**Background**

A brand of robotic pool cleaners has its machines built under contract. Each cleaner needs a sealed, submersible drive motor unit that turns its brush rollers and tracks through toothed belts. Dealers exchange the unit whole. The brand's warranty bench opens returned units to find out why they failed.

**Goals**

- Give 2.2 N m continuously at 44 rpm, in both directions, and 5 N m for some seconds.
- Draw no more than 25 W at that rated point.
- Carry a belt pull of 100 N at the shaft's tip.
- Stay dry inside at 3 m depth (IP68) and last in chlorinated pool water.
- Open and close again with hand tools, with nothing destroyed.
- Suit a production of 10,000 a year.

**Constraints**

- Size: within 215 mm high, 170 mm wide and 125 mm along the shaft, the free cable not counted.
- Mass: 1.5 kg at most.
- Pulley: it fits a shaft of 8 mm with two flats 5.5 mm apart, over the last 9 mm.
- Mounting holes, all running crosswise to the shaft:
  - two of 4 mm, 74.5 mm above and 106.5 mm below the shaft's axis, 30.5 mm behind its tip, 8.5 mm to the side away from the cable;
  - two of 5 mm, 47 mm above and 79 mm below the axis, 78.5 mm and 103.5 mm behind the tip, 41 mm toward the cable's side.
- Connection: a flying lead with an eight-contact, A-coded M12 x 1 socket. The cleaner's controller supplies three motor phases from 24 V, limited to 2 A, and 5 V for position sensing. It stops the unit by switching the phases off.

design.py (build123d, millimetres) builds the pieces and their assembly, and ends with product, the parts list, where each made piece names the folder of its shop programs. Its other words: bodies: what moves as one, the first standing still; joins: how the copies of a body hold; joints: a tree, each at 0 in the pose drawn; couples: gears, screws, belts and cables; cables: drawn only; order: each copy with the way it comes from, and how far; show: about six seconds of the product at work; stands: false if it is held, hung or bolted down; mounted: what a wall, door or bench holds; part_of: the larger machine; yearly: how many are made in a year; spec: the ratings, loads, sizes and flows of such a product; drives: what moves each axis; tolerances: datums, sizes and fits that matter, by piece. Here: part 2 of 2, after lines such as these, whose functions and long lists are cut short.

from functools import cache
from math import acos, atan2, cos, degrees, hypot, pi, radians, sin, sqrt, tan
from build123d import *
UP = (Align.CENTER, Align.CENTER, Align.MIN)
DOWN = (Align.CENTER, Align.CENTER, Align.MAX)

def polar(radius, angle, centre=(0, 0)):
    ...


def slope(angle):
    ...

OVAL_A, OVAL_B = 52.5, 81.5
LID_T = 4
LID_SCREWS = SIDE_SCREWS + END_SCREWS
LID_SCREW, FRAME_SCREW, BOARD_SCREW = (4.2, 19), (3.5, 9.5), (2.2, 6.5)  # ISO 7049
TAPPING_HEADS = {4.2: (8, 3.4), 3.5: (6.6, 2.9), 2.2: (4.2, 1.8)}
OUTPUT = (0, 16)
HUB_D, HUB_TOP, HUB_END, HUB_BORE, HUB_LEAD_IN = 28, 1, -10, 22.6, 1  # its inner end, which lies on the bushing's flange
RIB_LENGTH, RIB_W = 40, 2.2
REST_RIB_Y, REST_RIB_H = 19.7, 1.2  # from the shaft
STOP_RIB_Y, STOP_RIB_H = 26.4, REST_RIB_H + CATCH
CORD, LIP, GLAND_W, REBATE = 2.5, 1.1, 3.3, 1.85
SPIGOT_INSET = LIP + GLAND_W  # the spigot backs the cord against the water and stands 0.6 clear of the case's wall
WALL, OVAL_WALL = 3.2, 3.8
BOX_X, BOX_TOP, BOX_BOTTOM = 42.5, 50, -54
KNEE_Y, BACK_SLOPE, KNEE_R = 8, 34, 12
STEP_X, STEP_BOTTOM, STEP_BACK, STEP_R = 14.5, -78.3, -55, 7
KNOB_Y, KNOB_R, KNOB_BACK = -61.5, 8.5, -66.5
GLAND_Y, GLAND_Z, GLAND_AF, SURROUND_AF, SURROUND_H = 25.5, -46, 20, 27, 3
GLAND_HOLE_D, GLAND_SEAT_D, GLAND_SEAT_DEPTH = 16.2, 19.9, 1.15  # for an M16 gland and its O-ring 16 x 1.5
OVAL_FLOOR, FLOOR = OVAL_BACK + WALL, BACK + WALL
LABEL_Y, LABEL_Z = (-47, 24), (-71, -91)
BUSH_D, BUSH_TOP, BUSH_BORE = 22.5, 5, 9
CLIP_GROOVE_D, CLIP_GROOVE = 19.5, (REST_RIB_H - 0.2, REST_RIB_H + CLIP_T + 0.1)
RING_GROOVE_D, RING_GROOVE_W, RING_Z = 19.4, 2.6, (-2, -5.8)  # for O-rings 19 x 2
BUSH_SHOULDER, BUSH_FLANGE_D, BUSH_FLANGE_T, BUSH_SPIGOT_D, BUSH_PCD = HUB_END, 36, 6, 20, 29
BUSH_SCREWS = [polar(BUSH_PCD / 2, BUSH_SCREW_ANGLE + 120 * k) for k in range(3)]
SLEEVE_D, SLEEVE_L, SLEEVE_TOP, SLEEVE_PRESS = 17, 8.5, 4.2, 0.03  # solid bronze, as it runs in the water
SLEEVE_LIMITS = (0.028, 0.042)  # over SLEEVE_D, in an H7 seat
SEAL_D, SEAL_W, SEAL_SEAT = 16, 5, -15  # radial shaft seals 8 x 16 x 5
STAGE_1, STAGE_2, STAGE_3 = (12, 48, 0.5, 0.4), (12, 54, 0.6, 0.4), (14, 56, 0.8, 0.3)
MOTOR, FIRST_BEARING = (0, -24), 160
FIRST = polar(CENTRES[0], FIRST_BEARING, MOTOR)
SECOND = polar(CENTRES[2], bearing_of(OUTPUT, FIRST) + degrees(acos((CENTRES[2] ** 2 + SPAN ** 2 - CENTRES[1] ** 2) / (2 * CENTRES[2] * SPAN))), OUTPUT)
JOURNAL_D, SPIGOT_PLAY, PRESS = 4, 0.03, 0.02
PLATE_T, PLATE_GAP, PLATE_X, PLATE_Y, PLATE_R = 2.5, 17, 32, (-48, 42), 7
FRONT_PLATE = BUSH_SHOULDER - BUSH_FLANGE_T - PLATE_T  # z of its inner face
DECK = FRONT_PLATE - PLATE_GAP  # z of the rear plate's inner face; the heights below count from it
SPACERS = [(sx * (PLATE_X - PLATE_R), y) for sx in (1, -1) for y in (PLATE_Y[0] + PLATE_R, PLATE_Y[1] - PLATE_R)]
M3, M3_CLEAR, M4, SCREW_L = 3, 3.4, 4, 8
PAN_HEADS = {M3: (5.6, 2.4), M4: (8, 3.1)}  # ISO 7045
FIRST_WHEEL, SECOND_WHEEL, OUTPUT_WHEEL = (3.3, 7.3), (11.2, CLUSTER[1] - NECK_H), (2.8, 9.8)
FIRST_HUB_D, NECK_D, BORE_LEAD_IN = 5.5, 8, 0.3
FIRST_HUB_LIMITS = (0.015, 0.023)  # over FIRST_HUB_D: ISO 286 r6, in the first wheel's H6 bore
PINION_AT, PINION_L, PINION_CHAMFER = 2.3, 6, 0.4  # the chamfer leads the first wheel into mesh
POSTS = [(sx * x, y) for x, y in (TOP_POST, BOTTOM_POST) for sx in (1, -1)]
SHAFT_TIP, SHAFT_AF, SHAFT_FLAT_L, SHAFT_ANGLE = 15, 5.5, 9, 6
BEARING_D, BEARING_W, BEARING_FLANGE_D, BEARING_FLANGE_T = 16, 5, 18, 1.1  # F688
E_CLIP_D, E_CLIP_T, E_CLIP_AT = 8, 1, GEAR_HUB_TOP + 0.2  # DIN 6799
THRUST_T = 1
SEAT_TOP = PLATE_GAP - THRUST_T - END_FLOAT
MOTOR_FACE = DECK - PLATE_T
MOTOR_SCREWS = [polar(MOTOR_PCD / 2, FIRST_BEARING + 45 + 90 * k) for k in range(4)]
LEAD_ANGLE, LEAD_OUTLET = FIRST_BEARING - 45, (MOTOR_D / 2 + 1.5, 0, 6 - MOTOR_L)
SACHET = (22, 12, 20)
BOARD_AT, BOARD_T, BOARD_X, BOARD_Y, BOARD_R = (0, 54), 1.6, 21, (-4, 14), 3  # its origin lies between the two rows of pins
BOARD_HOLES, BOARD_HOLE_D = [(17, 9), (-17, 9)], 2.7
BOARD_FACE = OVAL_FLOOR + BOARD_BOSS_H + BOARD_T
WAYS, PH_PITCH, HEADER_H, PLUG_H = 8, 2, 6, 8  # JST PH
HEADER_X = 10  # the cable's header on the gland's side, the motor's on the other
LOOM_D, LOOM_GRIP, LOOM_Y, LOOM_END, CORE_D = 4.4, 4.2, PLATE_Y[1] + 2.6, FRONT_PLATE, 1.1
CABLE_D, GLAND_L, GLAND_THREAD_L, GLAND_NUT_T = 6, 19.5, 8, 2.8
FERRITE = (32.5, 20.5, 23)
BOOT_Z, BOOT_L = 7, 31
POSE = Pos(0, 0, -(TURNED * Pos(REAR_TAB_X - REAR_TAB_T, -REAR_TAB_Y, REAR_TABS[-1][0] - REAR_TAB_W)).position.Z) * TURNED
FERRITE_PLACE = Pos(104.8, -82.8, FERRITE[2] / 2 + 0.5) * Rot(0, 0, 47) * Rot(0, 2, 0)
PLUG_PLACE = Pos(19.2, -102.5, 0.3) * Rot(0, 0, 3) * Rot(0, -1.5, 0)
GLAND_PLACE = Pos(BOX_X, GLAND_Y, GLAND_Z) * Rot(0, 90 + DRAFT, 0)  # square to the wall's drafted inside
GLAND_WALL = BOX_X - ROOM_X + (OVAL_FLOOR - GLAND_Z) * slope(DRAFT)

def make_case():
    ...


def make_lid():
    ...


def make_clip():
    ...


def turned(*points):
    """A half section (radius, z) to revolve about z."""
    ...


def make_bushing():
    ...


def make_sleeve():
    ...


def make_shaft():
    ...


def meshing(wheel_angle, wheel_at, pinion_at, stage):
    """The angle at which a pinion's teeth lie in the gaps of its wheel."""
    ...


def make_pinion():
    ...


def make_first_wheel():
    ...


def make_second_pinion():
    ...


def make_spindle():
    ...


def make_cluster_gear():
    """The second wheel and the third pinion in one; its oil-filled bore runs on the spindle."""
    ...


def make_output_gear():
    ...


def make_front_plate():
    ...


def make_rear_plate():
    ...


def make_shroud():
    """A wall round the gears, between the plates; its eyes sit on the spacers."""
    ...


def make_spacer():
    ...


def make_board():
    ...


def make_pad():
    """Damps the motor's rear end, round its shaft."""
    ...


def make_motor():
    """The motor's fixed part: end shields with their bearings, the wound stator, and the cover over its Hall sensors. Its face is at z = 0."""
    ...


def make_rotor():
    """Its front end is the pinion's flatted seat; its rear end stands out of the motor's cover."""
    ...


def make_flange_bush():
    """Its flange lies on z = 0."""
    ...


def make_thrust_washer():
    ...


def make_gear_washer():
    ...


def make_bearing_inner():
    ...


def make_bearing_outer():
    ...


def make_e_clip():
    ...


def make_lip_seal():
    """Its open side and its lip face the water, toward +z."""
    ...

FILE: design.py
def make_o_ring(inside, cord):
    with BuildPart() as p:
        Torus((inside + cord) / 2, cord / 2)
    return p.part


def make_lid_ring():
    """A round O-ring, as it lies round the oval spigot."""
    inset = SPIGOT_INSET - CORD / 2 + 0.05
    with BuildPart() as p:
        for start in (0, 180):
            with BuildLine() as path:
                EllipticalCenterArc((0, 0), OVAL_A - inset, OVAL_B - inset, start, arc_size=180)
            with BuildSketch(Plane(path.line @ 0, z_dir=path.line % 0)):
                Circle(CORD / 2)
            sweep()
    return p.part


def make_pan_screw(size, length):
    r, (head, height) = size / 2, PAN_HEADS[size]
    with BuildPart() as p:
        with BuildSketch(Plane.XZ):
            with BuildLine():
                rim, top = (head / 2, 0.45 * height), (0.3 * head, height)
                Polyline(rim, (head / 2, 0), (r, 0), (r, r / 4 - length), (0.75 * r, -length), (0, -length), (0, height), top)
                RadiusArc(top, rim, 0.6 * size)
            make_face()
        revolve()
        for angle in (0, 90):
            with BuildSketch(Plane.XZ.rotated((0, 0, angle))):
                Polygon((-r, height), (-r / 4, 0.3 * height), (r / 4, 0.3 * height), (r, height), align=None)
            extrude(amount=size / 10, both=True, mode=Mode.SUBTRACT)
    return p.part


PINS = [((WAYS - 1) / 2 - k) * PH_PITCH for k in range(WAYS)]  # y of a JST PH connector's contacts, pin 1 first
HEADER_L = (WAYS - 1) * PH_PITCH + 3.9


def make_header():
    """JST PH top-entry header; the slot in its wall keys the plug."""
    with BuildPart() as p:
        with Locations((-0.55, 0, 0)):
            Box(4.5, HEADER_L, HEADER_H, align=UP)
        with Locations((-0.55, 0, 1.5)):
            Box(3.5, HEADER_L - 1, HEADER_H, align=UP, mode=Mode.SUBTRACT)
        with Locations((1.4, 0, 2.5)):
            Box(1, HEADER_L - 5, HEADER_H, align=UP, mode=Mode.SUBTRACT)
    return p.part


def make_header_plug():
    with BuildPart() as p:
        with Locations((-0.55, 0, 1.5)):
            Box(3.5 + 2 * PRESS, HEADER_L - 1, HEADER_H - 1.5, align=UP)
        with Locations((-0.55, 0, HEADER_H)):
            Box(4.5, HEADER_L, PLUG_H - HEADER_H, align=UP)
        with Locations((1.4, 0, 2.6)):
            Box(0.6, HEADER_L - 5.2, HEADER_H - 2.6, align=UP)
        with Locations(*[(0, y, PLUG_H) for y in PINS]):
            Box(1.6, 1.5, 2, align=DOWN, mode=Mode.SUBTRACT)
    return p.part


def make_sachet():
    with BuildPart() as p:
        Box(*SACHET, align=UP)
        fillet(p.edges(), 4)
    return p.part


def make_tapping_screw(size, length):
    r, (head, height) = size / 2, TAPPING_HEADS[size]
    with BuildPart() as p:
        with BuildSketch(Plane.XZ):
            with BuildLine():
                rim, top = (head / 2, 0.55 * height), (head / 4, height)
                Polyline(rim, (head / 2, 0), (r, 0), (r, 0.8 * size - length), (r / 5, -length), (0, -length), (0, height), top)
                TangentArc(top, rim, tangent=(1, 0))
            make_face()
        revolve()
        for angle in (0, 90):
            with BuildSketch(Plane.XZ.rotated((0, 0, angle))):
                Polygon((-0.3 * head, height + 0.1), (-0.3 * r, height / 4), (0.3 * r, height / 4), (0.3 * head, height + 0.1), align=None)
            extrude(amount=size / 10, both=True, mode=Mode.SUBTRACT)
    return p.part


def make_gland():
    """Body and cap of an M16 x 1.5 cable gland; its thread points to -z."""
    with BuildPart() as p:
        with BuildSketch(Plane.XZ):
            with BuildLine():
                Polyline((5.7, GLAND_L - 1), (5.7, 8), (4.5, 8), (4.5, -GLAND_THREAD_L), (7.4, -GLAND_THREAD_L), (8, 0.6 - GLAND_THREAD_L), (8, 0), (10.6, 0), (11.5, 0.5),
                         (11.5, 4), (9.6, 5), (8, 5), (8, 8), (9.3, 8), (11, 8.8), (11, 13), (9.4, 14), (9.4, 15))
                TangentArc((9.4, 15), (5.7, GLAND_L - 1), tangent=(0, 1))
            make_face()
        revolve()
        for z, across, turn in ((0, GLAND_AF, 0), (7, GLAND_AF - 1, -15)):
            with BuildSketch(Plane.XY.offset(z)):
                Circle(13)
                RegularPolygon(across / 2, 6, major_radius=False, rotation=turn, mode=Mode.SUBTRACT)
            extrude(amount=7, mode=Mode.SUBTRACT)
    return p.part


def make_gland_nut():
    with BuildPart() as p:
        with BuildSketch():
            RegularPolygon(9.5, 6, major_radius=False)
            Circle(8, mode=Mode.SUBTRACT)
        extrude(amount=-GLAND_NUT_T)
    return p.part


def make_gland_insert():
    with BuildPart() as p:
        revolve(turned((CABLE_D / 2, 8), (5.7, 8), (5.7, GLAND_L - 1), (4.6, GLAND_L), (CABLE_D / 2, GLAND_L)))
    return p.part


def make_ferrite():
    """Snap-on ferrite in its hinged nylon case; the cable runs along x."""
    length, width, height = FERRITE
    with BuildPart() as p:
        with BuildSketch():
            Rectangle(length + 0.6, width + 0.6)
        extrude(amount=height / 2, taper=1.5, both=True)
        fillet([e for e in p.edges() if abs(e.center().Z) > 1], 0.5)
        Cylinder(CABLE_D / 2 + 0.1, length + 2, rotation=(0, 90, 0), mode=Mode.SUBTRACT)
        with BuildSketch():
            Rectangle(length + 2, width + 2)
            Rectangle(length - 0.4, width - 0.4, mode=Mode.SUBTRACT)
        extrude(amount=0.15, both=True, mode=Mode.SUBTRACT)  # seam between the halves
        with Locations((0, -width / 2 - 0.2, 0)):
            Cylinder(1, length - 4, rotation=(0, 90, 0))  # hinge
        for side in (1, -1):
            with Locations((side * length / 2, 0, 0)):
                Box(1, 11, 17, mode=Mode.SUBTRACT)  # sunk panel
                Box(3, 6.5, 14, mode=Mode.SUBTRACT)  # mouth with the cable's grip
            with Locations((side * 10, 0, height / 2), (side * 10, 0, -height / 2)):
                Box(7, 5, 1.2, mode=Mode.SUBTRACT)  # spring tongues that press the core's halves together
            with Locations((side * 12.7, 0, height / 2), (side * 12.7, 0, -height / 2)):
                Box(1.6, 5, 4, mode=Mode.SUBTRACT)  # slots at their free ends
            with Locations((side * 8, width / 2 + 0.4, 0)):
                Box(5, 1.6, 8)  # latches
    return p.part


def make_plug_body():
    """Overmoulded right-angle M12 socket, A-coded, 8 contacts (IEC 61076-2-101); the cable leaves along x."""
    with BuildPart() as p:
        revolve(turned((0, 0), (5.5, 0), (6.5, 1), (6.5, 3.8), (6.9, 4.2), (6.9, 9), (7.1, 9.2), (7.1, 9.6), (6.5, 10), (6.5, 13.4), (5, 13.4), (5, 17), (4.1, 17), (4.1, 27.6), (3.7, 28), (0, 28)))
        with BuildSketch(Plane.XY.offset(BOOT_Z)):
            ribs = [(x + dx, r + dr) for x, r in ((20, 5.3), (22.5, 5.1), (25, 4.9)) for dx, dr in ((0, 0), (0.3, -0.6), (0.9, -0.6), (1.2, -0.1))]
            Polygon((0, 0), (BOOT_L, 0), (BOOT_L, 4.2), (BOOT_L - 1.5, 5), (BOOT_L - 3.5, 5), *ribs[::-1], (7, 6.3), (0, 6.3), align=None)
        revolve(axis=Axis((0, 0, BOOT_Z), (1, 0, 0)))
        with BuildSketch(Plane.XY.offset(28)):
            Circle(0.5)
            with PolarLocations(2.75, 7, start_angle=26):
                Circle(0.5)
            with Locations((4.1, 0)):
                Circle(0.7)  # coding groove
        extrude(amount=-7, mode=Mode.SUBTRACT)
    return p.part


def make_plug_nut():
    """Knurled coupling nut, M12 x 1."""
    with BuildPart() as p:
        revolve(turned((5, 13.4), (7, 13.4), (7, 18), (7.4, 18.3), (7.4, 24.6), (7, 25), (6, 25), (6, 17), (5, 17)))
        with BuildSketch(Plane.XY.offset(18.1)):
            with PolarLocations(8.85, 40):
                Circle(1.55)
        extrude(amount=7, mode=Mode.SUBTRACT)
    return p.part


def make_label():
    with BuildPart() as p:
        with BuildSketch(Plane.YZ):
            (y0, y1), (z0, z1) = LABEL_Y, LABEL_Z
            Polygon((y0, z1), (KNEE_Y - 2, z1), (y1, z1 + (y1 - KNEE_Y + 2) * slope(BACK_SLOPE)), (y1, z0), (y0, z0), align=None)
        extrude(amount=0.15)
    return p.part


def on(place, *point):
    return list((place * Pos(*point)).position)


def along(place, *direction):
    return list((place * Pos(*direction)).position - place.position)


def at(*point):
    return on(POSE, *point)


def way(*direction):
    return along(POSE, *direction)


SECOND_ANGLE = meshing(SHAFT_ANGLE, OUTPUT, SECOND, STAGE_3)
FIRST_ANGLE = meshing(SECOND_ANGLE, SECOND, FIRST, STAGE_2)
ROTOR_ANGLE = meshing(FIRST_ANGLE, FIRST, MOTOR, STAGE_1)
ON_LID = POSE * Pos(*OUTPUT, 0)
ON_SHAFT = POSE * Pos(*OUTPUT, DECK) * Rot(0, 0, SHAFT_ANGLE)
ON_MOTOR = POSE * Pos(*MOTOR, MOTOR_FACE)
ON_BOARD = POSE * Pos(*BOARD_AT, BOARD_FACE)
ON_HEADER = {side: ON_BOARD * Pos(side * HEADER_X, 0, 0) * Rot(0, 0, side * 90) for side in (1, -1)}
ON_GLAND = POSE * GLAND_PLACE
FLIP = Rot(180, 0, 0)

if __name__ == "__main__":
    spacer_screw, plate_screw, spacer = make_pan_screw(M4, SCREW_L), make_pan_screw(M3, SCREW_L), make_spacer()
    lid_screw, frame_screw, board_screw = (make_tapping_screw(*sizes) for sizes in (LID_SCREW, FRAME_SCREW, BOARD_SCREW))
    header, header_plug = make_header(), make_header_plug()
    bushing_ring, lip_seal, flange_bush = make_o_ring(RING_GROOVE_D - 0.4, 2), make_lip_seal(), make_flange_bush()
    assembly = Compound(children=[
        POSE * make_case(),  # Case-1
        POSE * make_lid(),  # Lid-1
        POSE * Pos(0, 0, -LID_T - REBATE / 2) * make_lid_ring(),  # Lid O-ring-1
        *[POSE * Pos(x, y, 0) * Rot(0, 0, 20 * k) * lid_screw for k, (x, y) in enumerate(LID_SCREWS)],  # Lid screw
        ON_LID * Pos(0, 0, REST_RIB_H) * make_clip(),  # Clip-1
        ON_LID * make_bushing(),  # Bushing-1
        ON_LID * Pos(0, 0, SLEEVE_TOP - SLEEVE_L) * make_sleeve(),  # Sleeve-1
        *[ON_LID * Pos(0, 0, SEAL_SEAT + k * SEAL_W) * lip_seal for k in range(2)],  # Lip seal
        *[ON_LID * Pos(0, 0, z) * bushing_ring for z in RING_Z],  # Bushing O-ring
        POSE * Pos(0, 0, FRONT_PLATE) * make_front_plate(),  # Front plate-1
        POSE * Pos(0, 0, MOTOR_FACE) * make_rear_plate(),  # Rear plate-1
        *[POSE * Pos(x, y, DECK) * spacer for x, y in SPACERS],  # Spacer
        *[POSE * Pos(x, y, MOTOR_FACE) * FLIP * spacer_screw for x, y in SPACERS],  # Spacer screw
        *[POSE * Pos(x, y, FRONT_PLATE + PLATE_T) * spacer_screw for x, y in SPACERS],  # Spacer screw
        *[ON_LID * Pos(x, y, FRONT_PLATE) * FLIP * plate_screw for x, y in BUSH_SCREWS],  # Plate screw
        *[ON_MOTOR * Pos(x, y, PLATE_T) * plate_screw for x, y in MOTOR_SCREWS],  # Plate screw
        *[POSE * Pos(x, y, FRONT_PLATE + PLATE_T) * frame_screw for x, y in POSTS],  # Frame screw
        POSE * Pos(0, 0, DECK) * make_shroud(),  # Gear shroud-1
        POSE * Pos(*FIRST, DECK) * flange_bush,  # Flange bush-1
        POSE * Pos(*FIRST, FRONT_PLATE) * FLIP * flange_bush,  # Flange bush-2
        POSE * Pos(*FIRST, DECK) * Rot(0, 0, FIRST_ANGLE) * make_first_wheel(),  # First wheel-1
        POSE * Pos(*FIRST, DECK) * Rot(0, 0, FIRST_ANGLE) * make_second_pinion(),  # Second pinion-1
        POSE * Pos(*SECOND, DECK) * Rot(0, 0, SECOND_ANGLE) * make_cluster_gear(),  # Cluster gear-1
        POSE * Pos(*SECOND, DECK) * make_spindle(),  # Spindle-1
        POSE * Pos(*SECOND, FRONT_PLATE - THRUST_T) * make_gear_washer(),  # Gear washer-1
        ON_SHAFT * make_shaft(),  # Output shaft-1
        ON_SHAFT * make_output_gear(),  # Output gear-1
        ON_SHAFT * Pos(0, 0, E_CLIP_AT) * make_e_clip(),  # Circlip-1
        ON_SHAFT * Pos(0, 0, SEAT_TOP) * make_thrust_washer(),  # Thrust washer-1
        ON_SHAFT * Pos(0, 0, BEARING_FLANGE_T - BEARING_W) * make_bearing_inner(),  # Bearing inner ring-1
        ON_SHAFT * Pos(0, 0, BEARING_FLANGE_T - BEARING_W) * make_bearing_outer(),  # Bearing outer ring-1
        ON_MOTOR * make_motor(),  # Motor-1
        ON_MOTOR * Rot(0, 0, ROTOR_ANGLE) * make_rotor(),  # Rotor-1
        ON_MOTOR * Pos(0, 0, PLATE_T + PINION_AT) * Rot(0, 0, ROTOR_ANGLE) * make_pinion(),  # Motor pinion-1
        ON_BOARD * Pos(0, 0, -BOARD_T) * make_board(),  # Junction board-1
        *[ON_BOARD * Pos(x, y, 0) * board_screw for x, y in BOARD_HOLES],  # Board screw
        ON_HEADER[1] * header,  # Cable header-1
        ON_HEADER[1] * header_plug,  # Cable plug-1
        ON_HEADER[-1] * header,  # Motor header-1
        ON_HEADER[-1] * header_plug,  # Motor plug-1
        POSE * Pos(*MOTOR, FLOOR) * make_pad(),  # Support pad-1
        POSE * Pos(0, KNOB_Y - 5, STEP_BACK + WALL) * make_sachet(),  # Desiccant bag-1
        ON_GLAND * make_gland(),  # Gland-1
        ON_GLAND * make_gland_insert(),  # Gland insert-1
        ON_GLAND * Pos(0, 0, -GLAND_SEAT_DEPTH / 2) * make_o_ring(16, 1.5),  # Gland O-ring-1
        ON_GLAND * Pos(0, 0, -GLAND_WALL) * make_gland_nut(),  # Gland nut-1
        POSE * Pos(BOX_X, 0, 0) * make_label(),  # Label-1
        FERRITE_PLACE * make_ferrite(),  # Ferrite clamp-1
        PLUG_PLACE * make_plug_body(),  # M12 socket-1
        PLUG_PLACE * make_plug_nut(),  # M12 coupling nut-1
    ])

OUT, IN = way(0, 0, 1), way(0, 0, -1)
MOTOR_NAME = "brushless DC motor 42 x 50, 24 V 18 W, 3200 rpm, 8 poles, ball bearings, shaft at both ends, Hall sensors built in, sleeved leads"
BEARING_NAME = "flanged ball bearing F688-2Z C3, 8 x 16 x 5"
GLAND_NAME = "cable gland M16 x 1.5 IP68, nickel-plated brass, for 4.5 to 9 mm cable"
SOCKET_NAME = "M12 x 1 angled socket, 8 poles, A-coded, 30 V 2 A, moulded on its cable"
RESIN, PINION_STEEL = "PBT-GF30", "case-hardening steel 16MnCr5"
BLACK, PHOSPHATED = "#1d1d1f plastic", "blackened steel"
HEADER_NAME, PLUG_NAME = "JST B8B-PH-K header, 8 ways, 2 A", "JST PHR-8 plug with crimp contacts, 2 A"
GEAR_GREASE, SEAL_GREASE = "lithium-soap PAO gear grease, NLGI 2, with EP additives", "waterproof silicone grease"
CORES = ("white", "brown", "green", "yellow", "grey", "pink", "blue", "red")  # DIN 47100

CABLE_RUN = [
    ([124.5, -47.5, 10.5], [0.04, 1, -0.13]), ([113, -7, 4.5], [-0.5, 0.85, -0.1]), ([70, 45.5, 3], [-0.6, 0.8, 0]), ([50.5, 86, 5], [-0.12, 1, 0.13]),
    ([55, 110.5, 14], [0.5, 0.7, 0.5]), ([72.5, 120, 27], [0.85, 0.03, 0.5]), ([99.5, 108.5, 42.5], [0.66, -0.62, 0.43]), ([118.5, 73.5, 58.5], [0.18, -0.92, 0.35]),
    ([115, 44, 73], [-0.4, -0.7, 0.58]), ([100.5, 35.5, 90.5], [-0.74, 0, 0.67]), ([79.5, 46.5, 106], [-0.74, 0.53, 0.4]),
]


def copies(name, first, last):
    return [f"{name}-{k}" for k in range(first, last + 1)]


def put(names, direction, travel):
    return {"put": [names] if isinstance(names, str) else names, "from": direction, "travel": travel}


def greased(step, grease, grams, where):
    """A step of the order, with the lubricant that is dosed at it."""
    return {**step, "lubricant": f"{grams} g of {grease}, {where}"}


def thread(male, d, pitch, start, end):
    return {"male": male, "d": d, "pitch": pitch, "from": list(start), "to": list(end)}


def press_seat(diameter, press, limits, z, ra):
    """A pressed diameter, drawn larger than its bore by press, with its band about the size as drawn."""
    return {"at": [(diameter + press) / 2, 0, z], "size": [round(limit - press, 3) for limit in limits], "ra": ra}


def loom(side, start, *run):
    """Eight leads in a sleeve, from start through the places and directions of run, and up beside the gear plates."""
    rise = [((side * HEADER_X, LOOM_Y, z), (0, 0, 1)) for z in (MOTOR_FACE - 2, LOOM_END)]
    return {"d": LOOM_D, "finish": "black plastic", "through": [["case", *start]] + [["case", at(*point), way(*direction)] for point, direction in (*run, *rise)]}


def conductor(side, k):
    """One lead, from the end of its loom's sleeve over to its contact in the plug."""
    u, v = polar(1.3, 90 + 360 / 7 * (3 - k + (k > 4))) if k != 4 else (0, 0)  # seven lie round the fifth
    x, y, pin_x = side * (HEADER_X + u), LOOM_Y + v, side * (HEADER_X - PINS[k])
    top = BOARD_FACE + PLUG_H
    return {"d": CORE_D, "finish": f"{CORES[k]} plastic", "through": [
        ["case", at(x, y, LOOM_END), OUT],
        ["case", at(x, y, top), OUT],
        ["case", at((x + pin_x) / 2, (y + BOARD_AT[1]) / 2, top + hypot(pin_x - x, BOARD_AT[1] - y) / 2), way(pin_x - x, BOARD_AT[1] - y, 0)],
        ["case", at(pin_x, BOARD_AT[1], top), IN],
        ["case", at(pin_x, BOARD_AT[1], top - 1.5), IN]]}


product = {
    "name": "Pool cleaner drive motor unit",
    "yearly": 10000,
    "part_of": "robotic pool cleaner",
    "stands": False,
    "mounted": ["Case-1"],
    "pieces": {
        "Case": {"folder": "case", "material": RESIN, "finish": BLACK},
        "Lid": {"folder": "lid", "material": RESIN, "finish": "#2b2a2b plastic"},
        "Clip": {"folder": "clip", "material": "stainless steel 316", "finish": "stainless steel"},  # quarter-hard strip, 515 MPa yield
        "Bushing": {"folder": "bushing", "material": "brass CW602N", "finish": "brass"},  # resists dezincification, as its head stands in the water
        "Sleeve": {"folder": "sleeve", "material": "phosphor bronze", "finish": "bronze"},
        "Output shaft": {"folder": "output_shaft", "material": "stainless steel 316", "finish": "stainless steel"},  # cold-drawn, 380 MPa yield
        "Output gear": {"folder": "output_gear", "material": "sintered steel", "finish": PHOSPHATED},
        "Cluster gear": {"folder": "cluster_gear", "material": "sintered steel", "finish": PHOSPHATED},
        "Spindle": {"folder": "spindle", "material": PINION_STEEL, "finish": PHOSPHATED},
        "Second pinion": {"folder": "second_pinion", "material": PINION_STEEL, "finish": PHOSPHATED},
        "First wheel": {"folder": "first_wheel", "material": "sintered steel", "finish": PHOSPHATED},
        "Motor pinion": {"folder": "motor_pinion", "material": PINION_STEEL, "finish": PHOSPHATED},
        "Front plate": {"folder": "front_plate", "material": "galvanised steel DX51D", "finish": "zinc steel"},
        "Rear plate": {"folder": "rear_plate", "material": "galvanised steel DX51D", "finish": "zinc steel"},
        "Spacer": {"folder": "spacer", "material": "free-cutting steel 11SMnPb30", "finish": "zinc steel"},
        "Gear shroud": {"folder": "gear_shroud", "material": "PA6-GF30", "finish": "black plastic"},
        "Junction board": {"folder": "junction_board", "material": "FR4", "finish": "green plastic"},
        "Support pad": {"folder": "support_pad", "material": "foam", "finish": "dark grey rubber"},
        # the motor's maker times its sensors, and supplies it with the flatted 3 mm pinion seat and with its plug crimped on
        "Motor": {"bought": MOTOR_NAME, "material": "steel", "finish": "aluminium", "grams": 310,  # aluminium end shields, iron and copper
                  "threads": [thread(False, M3, 0.5, (x, y, 0), (x, y, -7)) for x, y in MOTOR_SCREWS]},
        "Rotor": {"bought": MOTOR_NAME, "material": "steel", "finish": "steel", "grams": 65},
        "Bearing inner ring": {"bought": BEARING_NAME, "material": "bearing steel 100Cr6", "finish": "steel", "grams": 1.4},
        "Bearing outer ring": {"bought": BEARING_NAME, "material": "bearing steel 100Cr6", "finish": "steel", "grams": 3},
        "Flange bush": {"bought": "oil-filled sintered bronze flanged bush 4 x 7 x 3, flange 9 x 1", "material": "sintered bronze", "finish": "bronze"},
        "Thrust washer": {"bought": "shim washer DIN 988 8 x 14 x 1", "material": "spring steel", "finish": "steel"},
        "Gear washer": {"bought": "shim washer DIN 988 5 x 10 x 1", "material": "spring steel", "finish": "steel"},
        "Circlip": {"bought": "DIN6799 8"},
        "Lid screw": {"bought": "TAPPING 4.2x19", "material": "stainless steel 316", "finish": "stainless steel"},
        "Frame screw": {"bought": "TAPPING 3.5x9.5"},
        "Board screw": {"bought": "TAPPING 2.2x6.5"},
        # both kinds of machine screw have a thread-locking patch
        "Spacer screw": {"bought": "ISO7045 M4x8"},
        "Plate screw": {"bought": "ISO7045 M3x8"},
        "Lid O-ring": {"bought": "O-ring 125 x 2.5, NBR 60", "material": "rubber NBR", "finish": "black rubber"},
        "Bushing O-ring": {"bought": "ORING 19x2", "material": "rubber NBR", "finish": "black rubber"},
        "Gland O-ring": {"bought": "ORING 16x1.5", "material": "rubber NBR", "finish": "black rubber"},
        "Lip seal": {"bought": "radial shaft lip seal 8 x 16 x 5, NBR, stainless spring", "material": "rubber NBR", "finish": "black rubber", "grams": 1.5},
        "Gland": {"bought": GLAND_NAME, "material": "brass", "finish": "nickel", "grams": 22, "threads": [thread(True, 16, 1.5, (0, 0, 0), (0, 0, -GLAND_THREAD_L))]},
        "Gland insert": {"bought": GLAND_NAME, "material": "PA6", "finish": "#dfe2ea plastic", "grams": 1},  # clamping cage and its rubber seal in one
        "Gland nut": {"bought": "gland locknut M16 x 1.5, nickel-plated brass", "material": "brass", "finish": "nickel", "threads": [thread(False, 16, 1.5, (0, 0, 0), (0, 0, -GLAND_NUT_T))]},
        "Cable header": {"bought": HEADER_NAME, "material": "PA6", "finish": "white plastic", "grams": 0.5},
        "Cable plug": {"bought": PLUG_NAME, "material": "PA6", "finish": "white plastic", "grams": 0.5},
        "Motor header": {"bought": HEADER_NAME, "material": "PA6", "finish": "white plastic", "grams": 0.5},
        "Motor plug": {"bought": PLUG_NAME, "material": "PA6", "finish": "white plastic", "grams": 0.5},
        "Desiccant bag": {"bought": "self-adhesive silica gel sachet 4 g", "material": "fabric", "finish": "#c9a877 fabric", "grams": 4},  # beads in a non-woven bag
        "Label": {"bought": "self-adhesive polyester label 71 x 20", "material": "PET", "finish": "white plastic"},
        "Ferrite clamp": {"bought": "snap-on ferrite for 6 mm cable", "finish": "#2a2a2e plastic", "grams": 35},
        "M12 socket": {"bought": SOCKET_NAME, "material": "TPU", "finish": BLACK, "grams": 9},
        "M12 coupling nut": {"bought": SOCKET_NAME, "material": "brass", "finish": "nickel", "grams": 6, "threads": [thread(False, 12, 1, (0, 0, 25), (0, 0, 17))]},
    },
    "bodies": {
        "case": ["Case-1"],
        "output": ["Output shaft-1", "Output gear-1", "Circlip-1", "Thrust washer-1", "Bearing inner ring-1"],
        "second cluster": ["Cluster gear-1"],
        "first cluster": ["Second pinion-1", "First wheel-1"],
        "rotor": ["Rotor-1", "Motor pinion-1"],
    },
    "joins": [
        ["Sleeve-1", "Bushing-1", "press"], ["Lip seal-1", "Bushing-1", "press"], ["Lip seal-2", "Bushing-1", "press"],
        ["Flange bush-1", "Rear plate-1", "press"], ["Flange bush-2", "Front plate-1", "press"], ["Spindle-1", "Rear plate-1", "press"],
        ["Bearing inner ring-1", "Output shaft-1", "press"], ["Circlip-1", "Output shaft-1", "snap"],
        ["Clip-1", "Lid-1", "snap"],  # the clip bows under the bushing's head as it rides over the catch
        ["First wheel-1", "Second pinion-1", "press"],
        ["Motor pinion-1", "Rotor-1", "glue"],  # oil-tolerant anaerobic retaining compound, 25 MPa in shear, on degreased faces
        ["Cable header-1", "Junction board-1", "solder"], ["Motor header-1", "Junction board-1", "solder"],
        ["Cable plug-1", "Cable header-1", "press"], ["Motor plug-1", "Motor header-1", "press"],  # friction locks
        ["Support pad-1", "Case-1", "glue"], ["Label-1", "Case-1", "glue"], ["Desiccant bag-1", "Case-1", "glue"],  # all three are self-adhesive
    ],
    # The sleeve and the first wheel are held by their press fits alone. The lid's ribs and the bushing's groove set how far the clip bows over its catch
    "tolerances": {
        "Sleeve": {"datums": [[(SLEEVE_D + SLEEVE_PRESS) / 2, 0, SLEEVE_L / 2]],
                   "features": [press_seat(SLEEVE_D, SLEEVE_PRESS, SLEEVE_LIMITS, SLEEVE_L / 2, 0.8)]},
        "Lid": {"datums": [[OUTPUT[0] + (HUB_D + HUB_BORE) / 4, OUTPUT[1], HUB_END], [OUTPUT[0] + HUB_BORE / 2, OUTPUT[1], RING_Z[1]]],
                "features": [{"at": [OUTPUT[0], OUTPUT[1] + y, z], "place": 0.1} for y, z in ((-REST_RIB_Y, REST_RIB_H), (STOP_RIB_Y + RIB_W / 4, STOP_RIB_H))]},
        "Bushing": {"datums": [[BUSH_PCD / 2, 0, BUSH_SHOULDER], [SLEEVE_D / 2, 0, SLEEVE_TOP - SLEEVE_L / 2]],
                    "features": [{"at": [SLEEVE_D / 2, 0, SLEEVE_TOP - SLEEVE_L / 2], "size": "H7", "ra": 0.8},
                                 {"at": [(CLIP_GROOVE_D + BUSH_D) / 4, 0, CLIP_GROOVE[1]], "place": 0.05}]},
        "Second pinion": {"features": [press_seat(FIRST_HUB_D, PRESS, FIRST_HUB_LIMITS, sum(FIRST_WHEEL) / 2, 0.4)]},
        "First wheel": {"features": [{"at": [FIRST_HUB_D / 2, 0, sum(FIRST_WHEEL) / 2], "size": "H6", "ra": 0.4}]},
    },

    "joints": [
        {"name": "output", "type": "hinge", "on": "case", "moves": "output", "at": at(*OUTPUT, 0), "axis": OUT},
        {"name": "second cluster", "type": "hinge", "on": "case", "moves": "second cluster", "at": at(*SECOND, DECK + PLATE_GAP / 2), "axis": OUT},
        {"name": "first cluster", "type": "hinge", "on": "case", "moves": "first cluster", "at": at(*FIRST, DECK + PLATE_GAP / 2), "axis": OUT},
        {"name": "rotor", "type": "hinge", "on": "case", "moves": "rotor", "at": at(*MOTOR, MOTOR_FACE), "axis": OUT},
    ],
    "couples": [
        {"follows": "second cluster", "drive": "output", "ratio": -STAGE_3[1] / STAGE_3[0], "between": ["Cluster gear-1", "Output gear-1"]},
        {"follows": "first cluster", "drive": "second cluster", "ratio": -STAGE_2[1] / STAGE_2[0], "between": ["Second pinion-1", "Cluster gear-1"]},
        {"follows": "rotor", "drive": "first cluster", "ratio": -STAGE_1[1] / STAGE_1[0], "between": ["Motor pinion-1", "First wheel-1"]},
    ],
    # The motor gives 0.055 N m at 3200 rpm and 0.11 at the 2 A limit. Through 72:1 at 44 rpm, with as much as 36% lost in teeth, bearings and seals,
    # 2.2 N m asks 0.048 of it, and 5 N m for some seconds 0.108
    "drives": [{"joint": "output", "by": ["Motor-1", "Rotor-1"], "rated": 2.2, "peak": 5, "speed": 265, "brake": False}],
    # Rails, both from the cleaner's controller through the M12 socket: 24 V phases, 1 A rated and limited to 2 A; 5 V, 25 mA for the sensors.
    # Motor: the cleaner's three-phase bridge, M12 pins 1 to 3, cable, the board's J1.1 to J1.3, J2.1 to J2.3, the motor's loom.
    # The motor's Hall sensors: 5 V on pin 4, ground on pin 8, outputs on pins 5 to 7, pulled up and filtered on the board; same looms and plugs, pin for pin.
    # No brake, fan or stop button: the cleaner stops the unit by switching its bridge off.
    "cables": [
        {"d": CABLE_D, "finish": "black rubber", "through": [
            ["case", on(PLUG_PLACE, BOOT_L, 0, BOOT_Z), along(PLUG_PLACE, 1, 0, 0)],
            ["case", [73, -100.2, 11], [1, 0.15, 0.1]],
            *[["case", on(FERRITE_PLACE, side * FERRITE[0] / 2, 0, 0), along(FERRITE_PLACE, 1, 0, 0)] for side in (-1, 1)],
            *[["case", point, direction] for point, direction in CABLE_RUN],
            ["case", on(ON_GLAND, 0, 0, GLAND_L), along(ON_GLAND, 0, 0, -1)],
            ["case", on(ON_GLAND, 0, 0, -GLAND_THREAD_L), along(ON_GLAND, 0, 0, -1)]]},
        # the cable's cores make a service loop behind the rear plate
        loom(1, (on(ON_GLAND, 0, 0, -GLAND_THREAD_L), along(ON_GLAND, 0, 0, -1)),
             ((14, 12.5, -47.5), (-0.55, -0.7, -0.45)), ((7, 7, -67), (0, 0.35, -0.95)), ((8.5, 20, -76.5), (0.1, 1, -0.1)), ((10, 39, -63), (0, 0.5, 0.85))),
        loom(-1, (on(ON_MOTOR * Rot(0, 0, LEAD_ANGLE), *LEAD_OUTLET), way(*polar(1, LEAD_ANGLE), 0)), ((-12, 14, -73), (0.08, 0.74, 0.66)), ((-10.5, 38, -53), (0.06, 0.79, 0.61))),
        *[conductor(side, k) for side in (1, -1) for k in range(WAYS)],
    ],
    "order": [
        {"put": ["Case-1"]},
        {"group": "gland", "steps": [{"put": ["Gland-1", "Gland insert-1"]}, put("Gland O-ring-1", along(ON_GLAND, 0, 0, -1), 12)]},
        put("@gland", along(ON_GLAND, 0, 0, 1), 20),
        {"put": ["Gland nut-1"], "path": [along(ON_GLAND, 0, 0, -20), way(0, 0, 70)]},
        put(["M12 socket-1", "M12 coupling nut-1"], [0, 0, 1], 40),  # with its cable, which is fed through the gland before its contacts go into the cable plug
        {"group": "board", "steps": [{"put": ["Junction board-1"]}, put(["Cable header-1", "Motor header-1"], OUT, 10)]},
        put("@board", OUT, 30),
        put(copies("Board screw", 1, 2), OUT, 25),
        put("Cable plug-1", OUT, 20),  # in the empty case; its loom is pressed in between the two ribs
        put("Support pad-1", OUT, 100),
        put("Desiccant bag-1", OUT, 60),
        {"group": "drive", "steps": [
            {"put": ["Rear plate-1"]},
            put(["Flange bush-1", "Spindle-1"], OUT, 10),
            put(copies("Spacer", 1, 4), OUT, 25),
            put(copies("Spacer screw", 1, 4), IN, 12),
            {"group": "motor", "steps": [{"put": ["Motor-1", "Rotor-1"]}, put("Motor pinion-1", OUT, 10)]},  # slid up to the shoulder with a drop of retaining compound, which cures before the gears are greased
            put("@motor", IN, 20),
            put(copies("Plate screw", 4, 7), OUT, 30),
            {"group": "first cluster", "steps": [{"put": ["Second pinion-1"]}, put("First wheel-1", IN, 12)]},
            greased(put("@first cluster", OUT, 25), GEAR_GREASE, 1.5, "on the first mesh and the second pinion"),
            {"group": "shaft", "steps": [
                {"put": ["Output shaft-1"]},
                put(["Bearing inner ring-1", "Bearing outer ring-1"], IN, 10),
                put("Output gear-1", OUT, 52),
                put("Circlip-1", along(ON_SHAFT, -1, 0, 0), 20),
                put("Thrust washer-1", OUT, 40)]},
            greased(put("@shaft", OUT, 30), GEAR_GREASE, 2, "on the output gear's teeth and the thrust washer"),
            greased(put("Cluster gear-1", OUT, 55), GEAR_GREASE, 1.5, "in its bore, on its thrust faces and on both rings of teeth"),
            put("Gear washer-1", OUT, 40),
            greased(put("Gear shroud-1", OUT, 55), GEAR_GREASE, 7, "packed round the three meshes for life"),  # the motor's loom is pressed into its clip
            {"group": "front", "steps": [
                {"put": ["Bushing-1"]},
                greased(put("Lip seal-1", OUT, 25), SEAL_GREASE, 0.2, "on its lip and filling the room between the two seals"),
                greased(put("Lip seal-2", OUT, 20), SEAL_GREASE, 0.3, "on its lip and filling the room under the sleeve"),
                put("Sleeve-1", OUT, 15),
                put("Bushing O-ring-2", OUT, 15),
                greased(put("Bushing O-ring-1", OUT, 12), SEAL_GREASE, 0.1, "on both rings and in the clip's groove"),
                {"group": "front plate", "steps": [{"put": ["Front plate-1"]}, put("Flange bush-2", IN, 10)]},
                put("@front plate", IN, 10),
                put(copies("Plate screw", 1, 3), IN, 12)]},
            put("@front", OUT, 40),  # over a thin fitting cap on the shaft, which keeps the lips off the flats' edges
            put(copies("Spacer screw", 5, 8), OUT, 40)]},
        put("@drive", OUT, 100),
        put(copies("Frame screw", 1, 4), OUT, 25),
        put("Motor plug-1", OUT, 20),
        {"group": "cover", "steps": [{"put": ["Lid-1"]}, greased(put("Lid O-ring-1", IN, 20), SEAL_GREASE, 0.3, "as a film")]},
        put("@cover", OUT, 40),
        put(copies("Lid screw", 1, 6), OUT, 25),
        {"put": ["Clip-1"], "path": [way(0, 28, 0), way(0, 0, 20)]},
        put("Label-1", way(1, 0, 0), 30),
        put("Ferrite clamp-1", [0, 0, 1], 40),  # opened and snapped shut round the cable
    ],
    "show": [{"move": {"output": 790}, "seconds": 3, "steady": True}, {"move": {"output": 850}, "seconds": 0.5}, {"move": {"output": 0}, "seconds": 3.3, "steady": True}],
    "spec": {
        "grams": 1300,
        "volts": 24, "watts": 25, "ip": 68,
        "mates": [["M12 coupling nut-1", "M12x1"]],
        "loads": [{"joint": "output", "newton_metres": 5}, {"on": "Output shaft-1", "newtons": 100, "way": way(0, -1, 0), "at": at(*OUTPUT, SHAFT_TIP)}],
    },
}
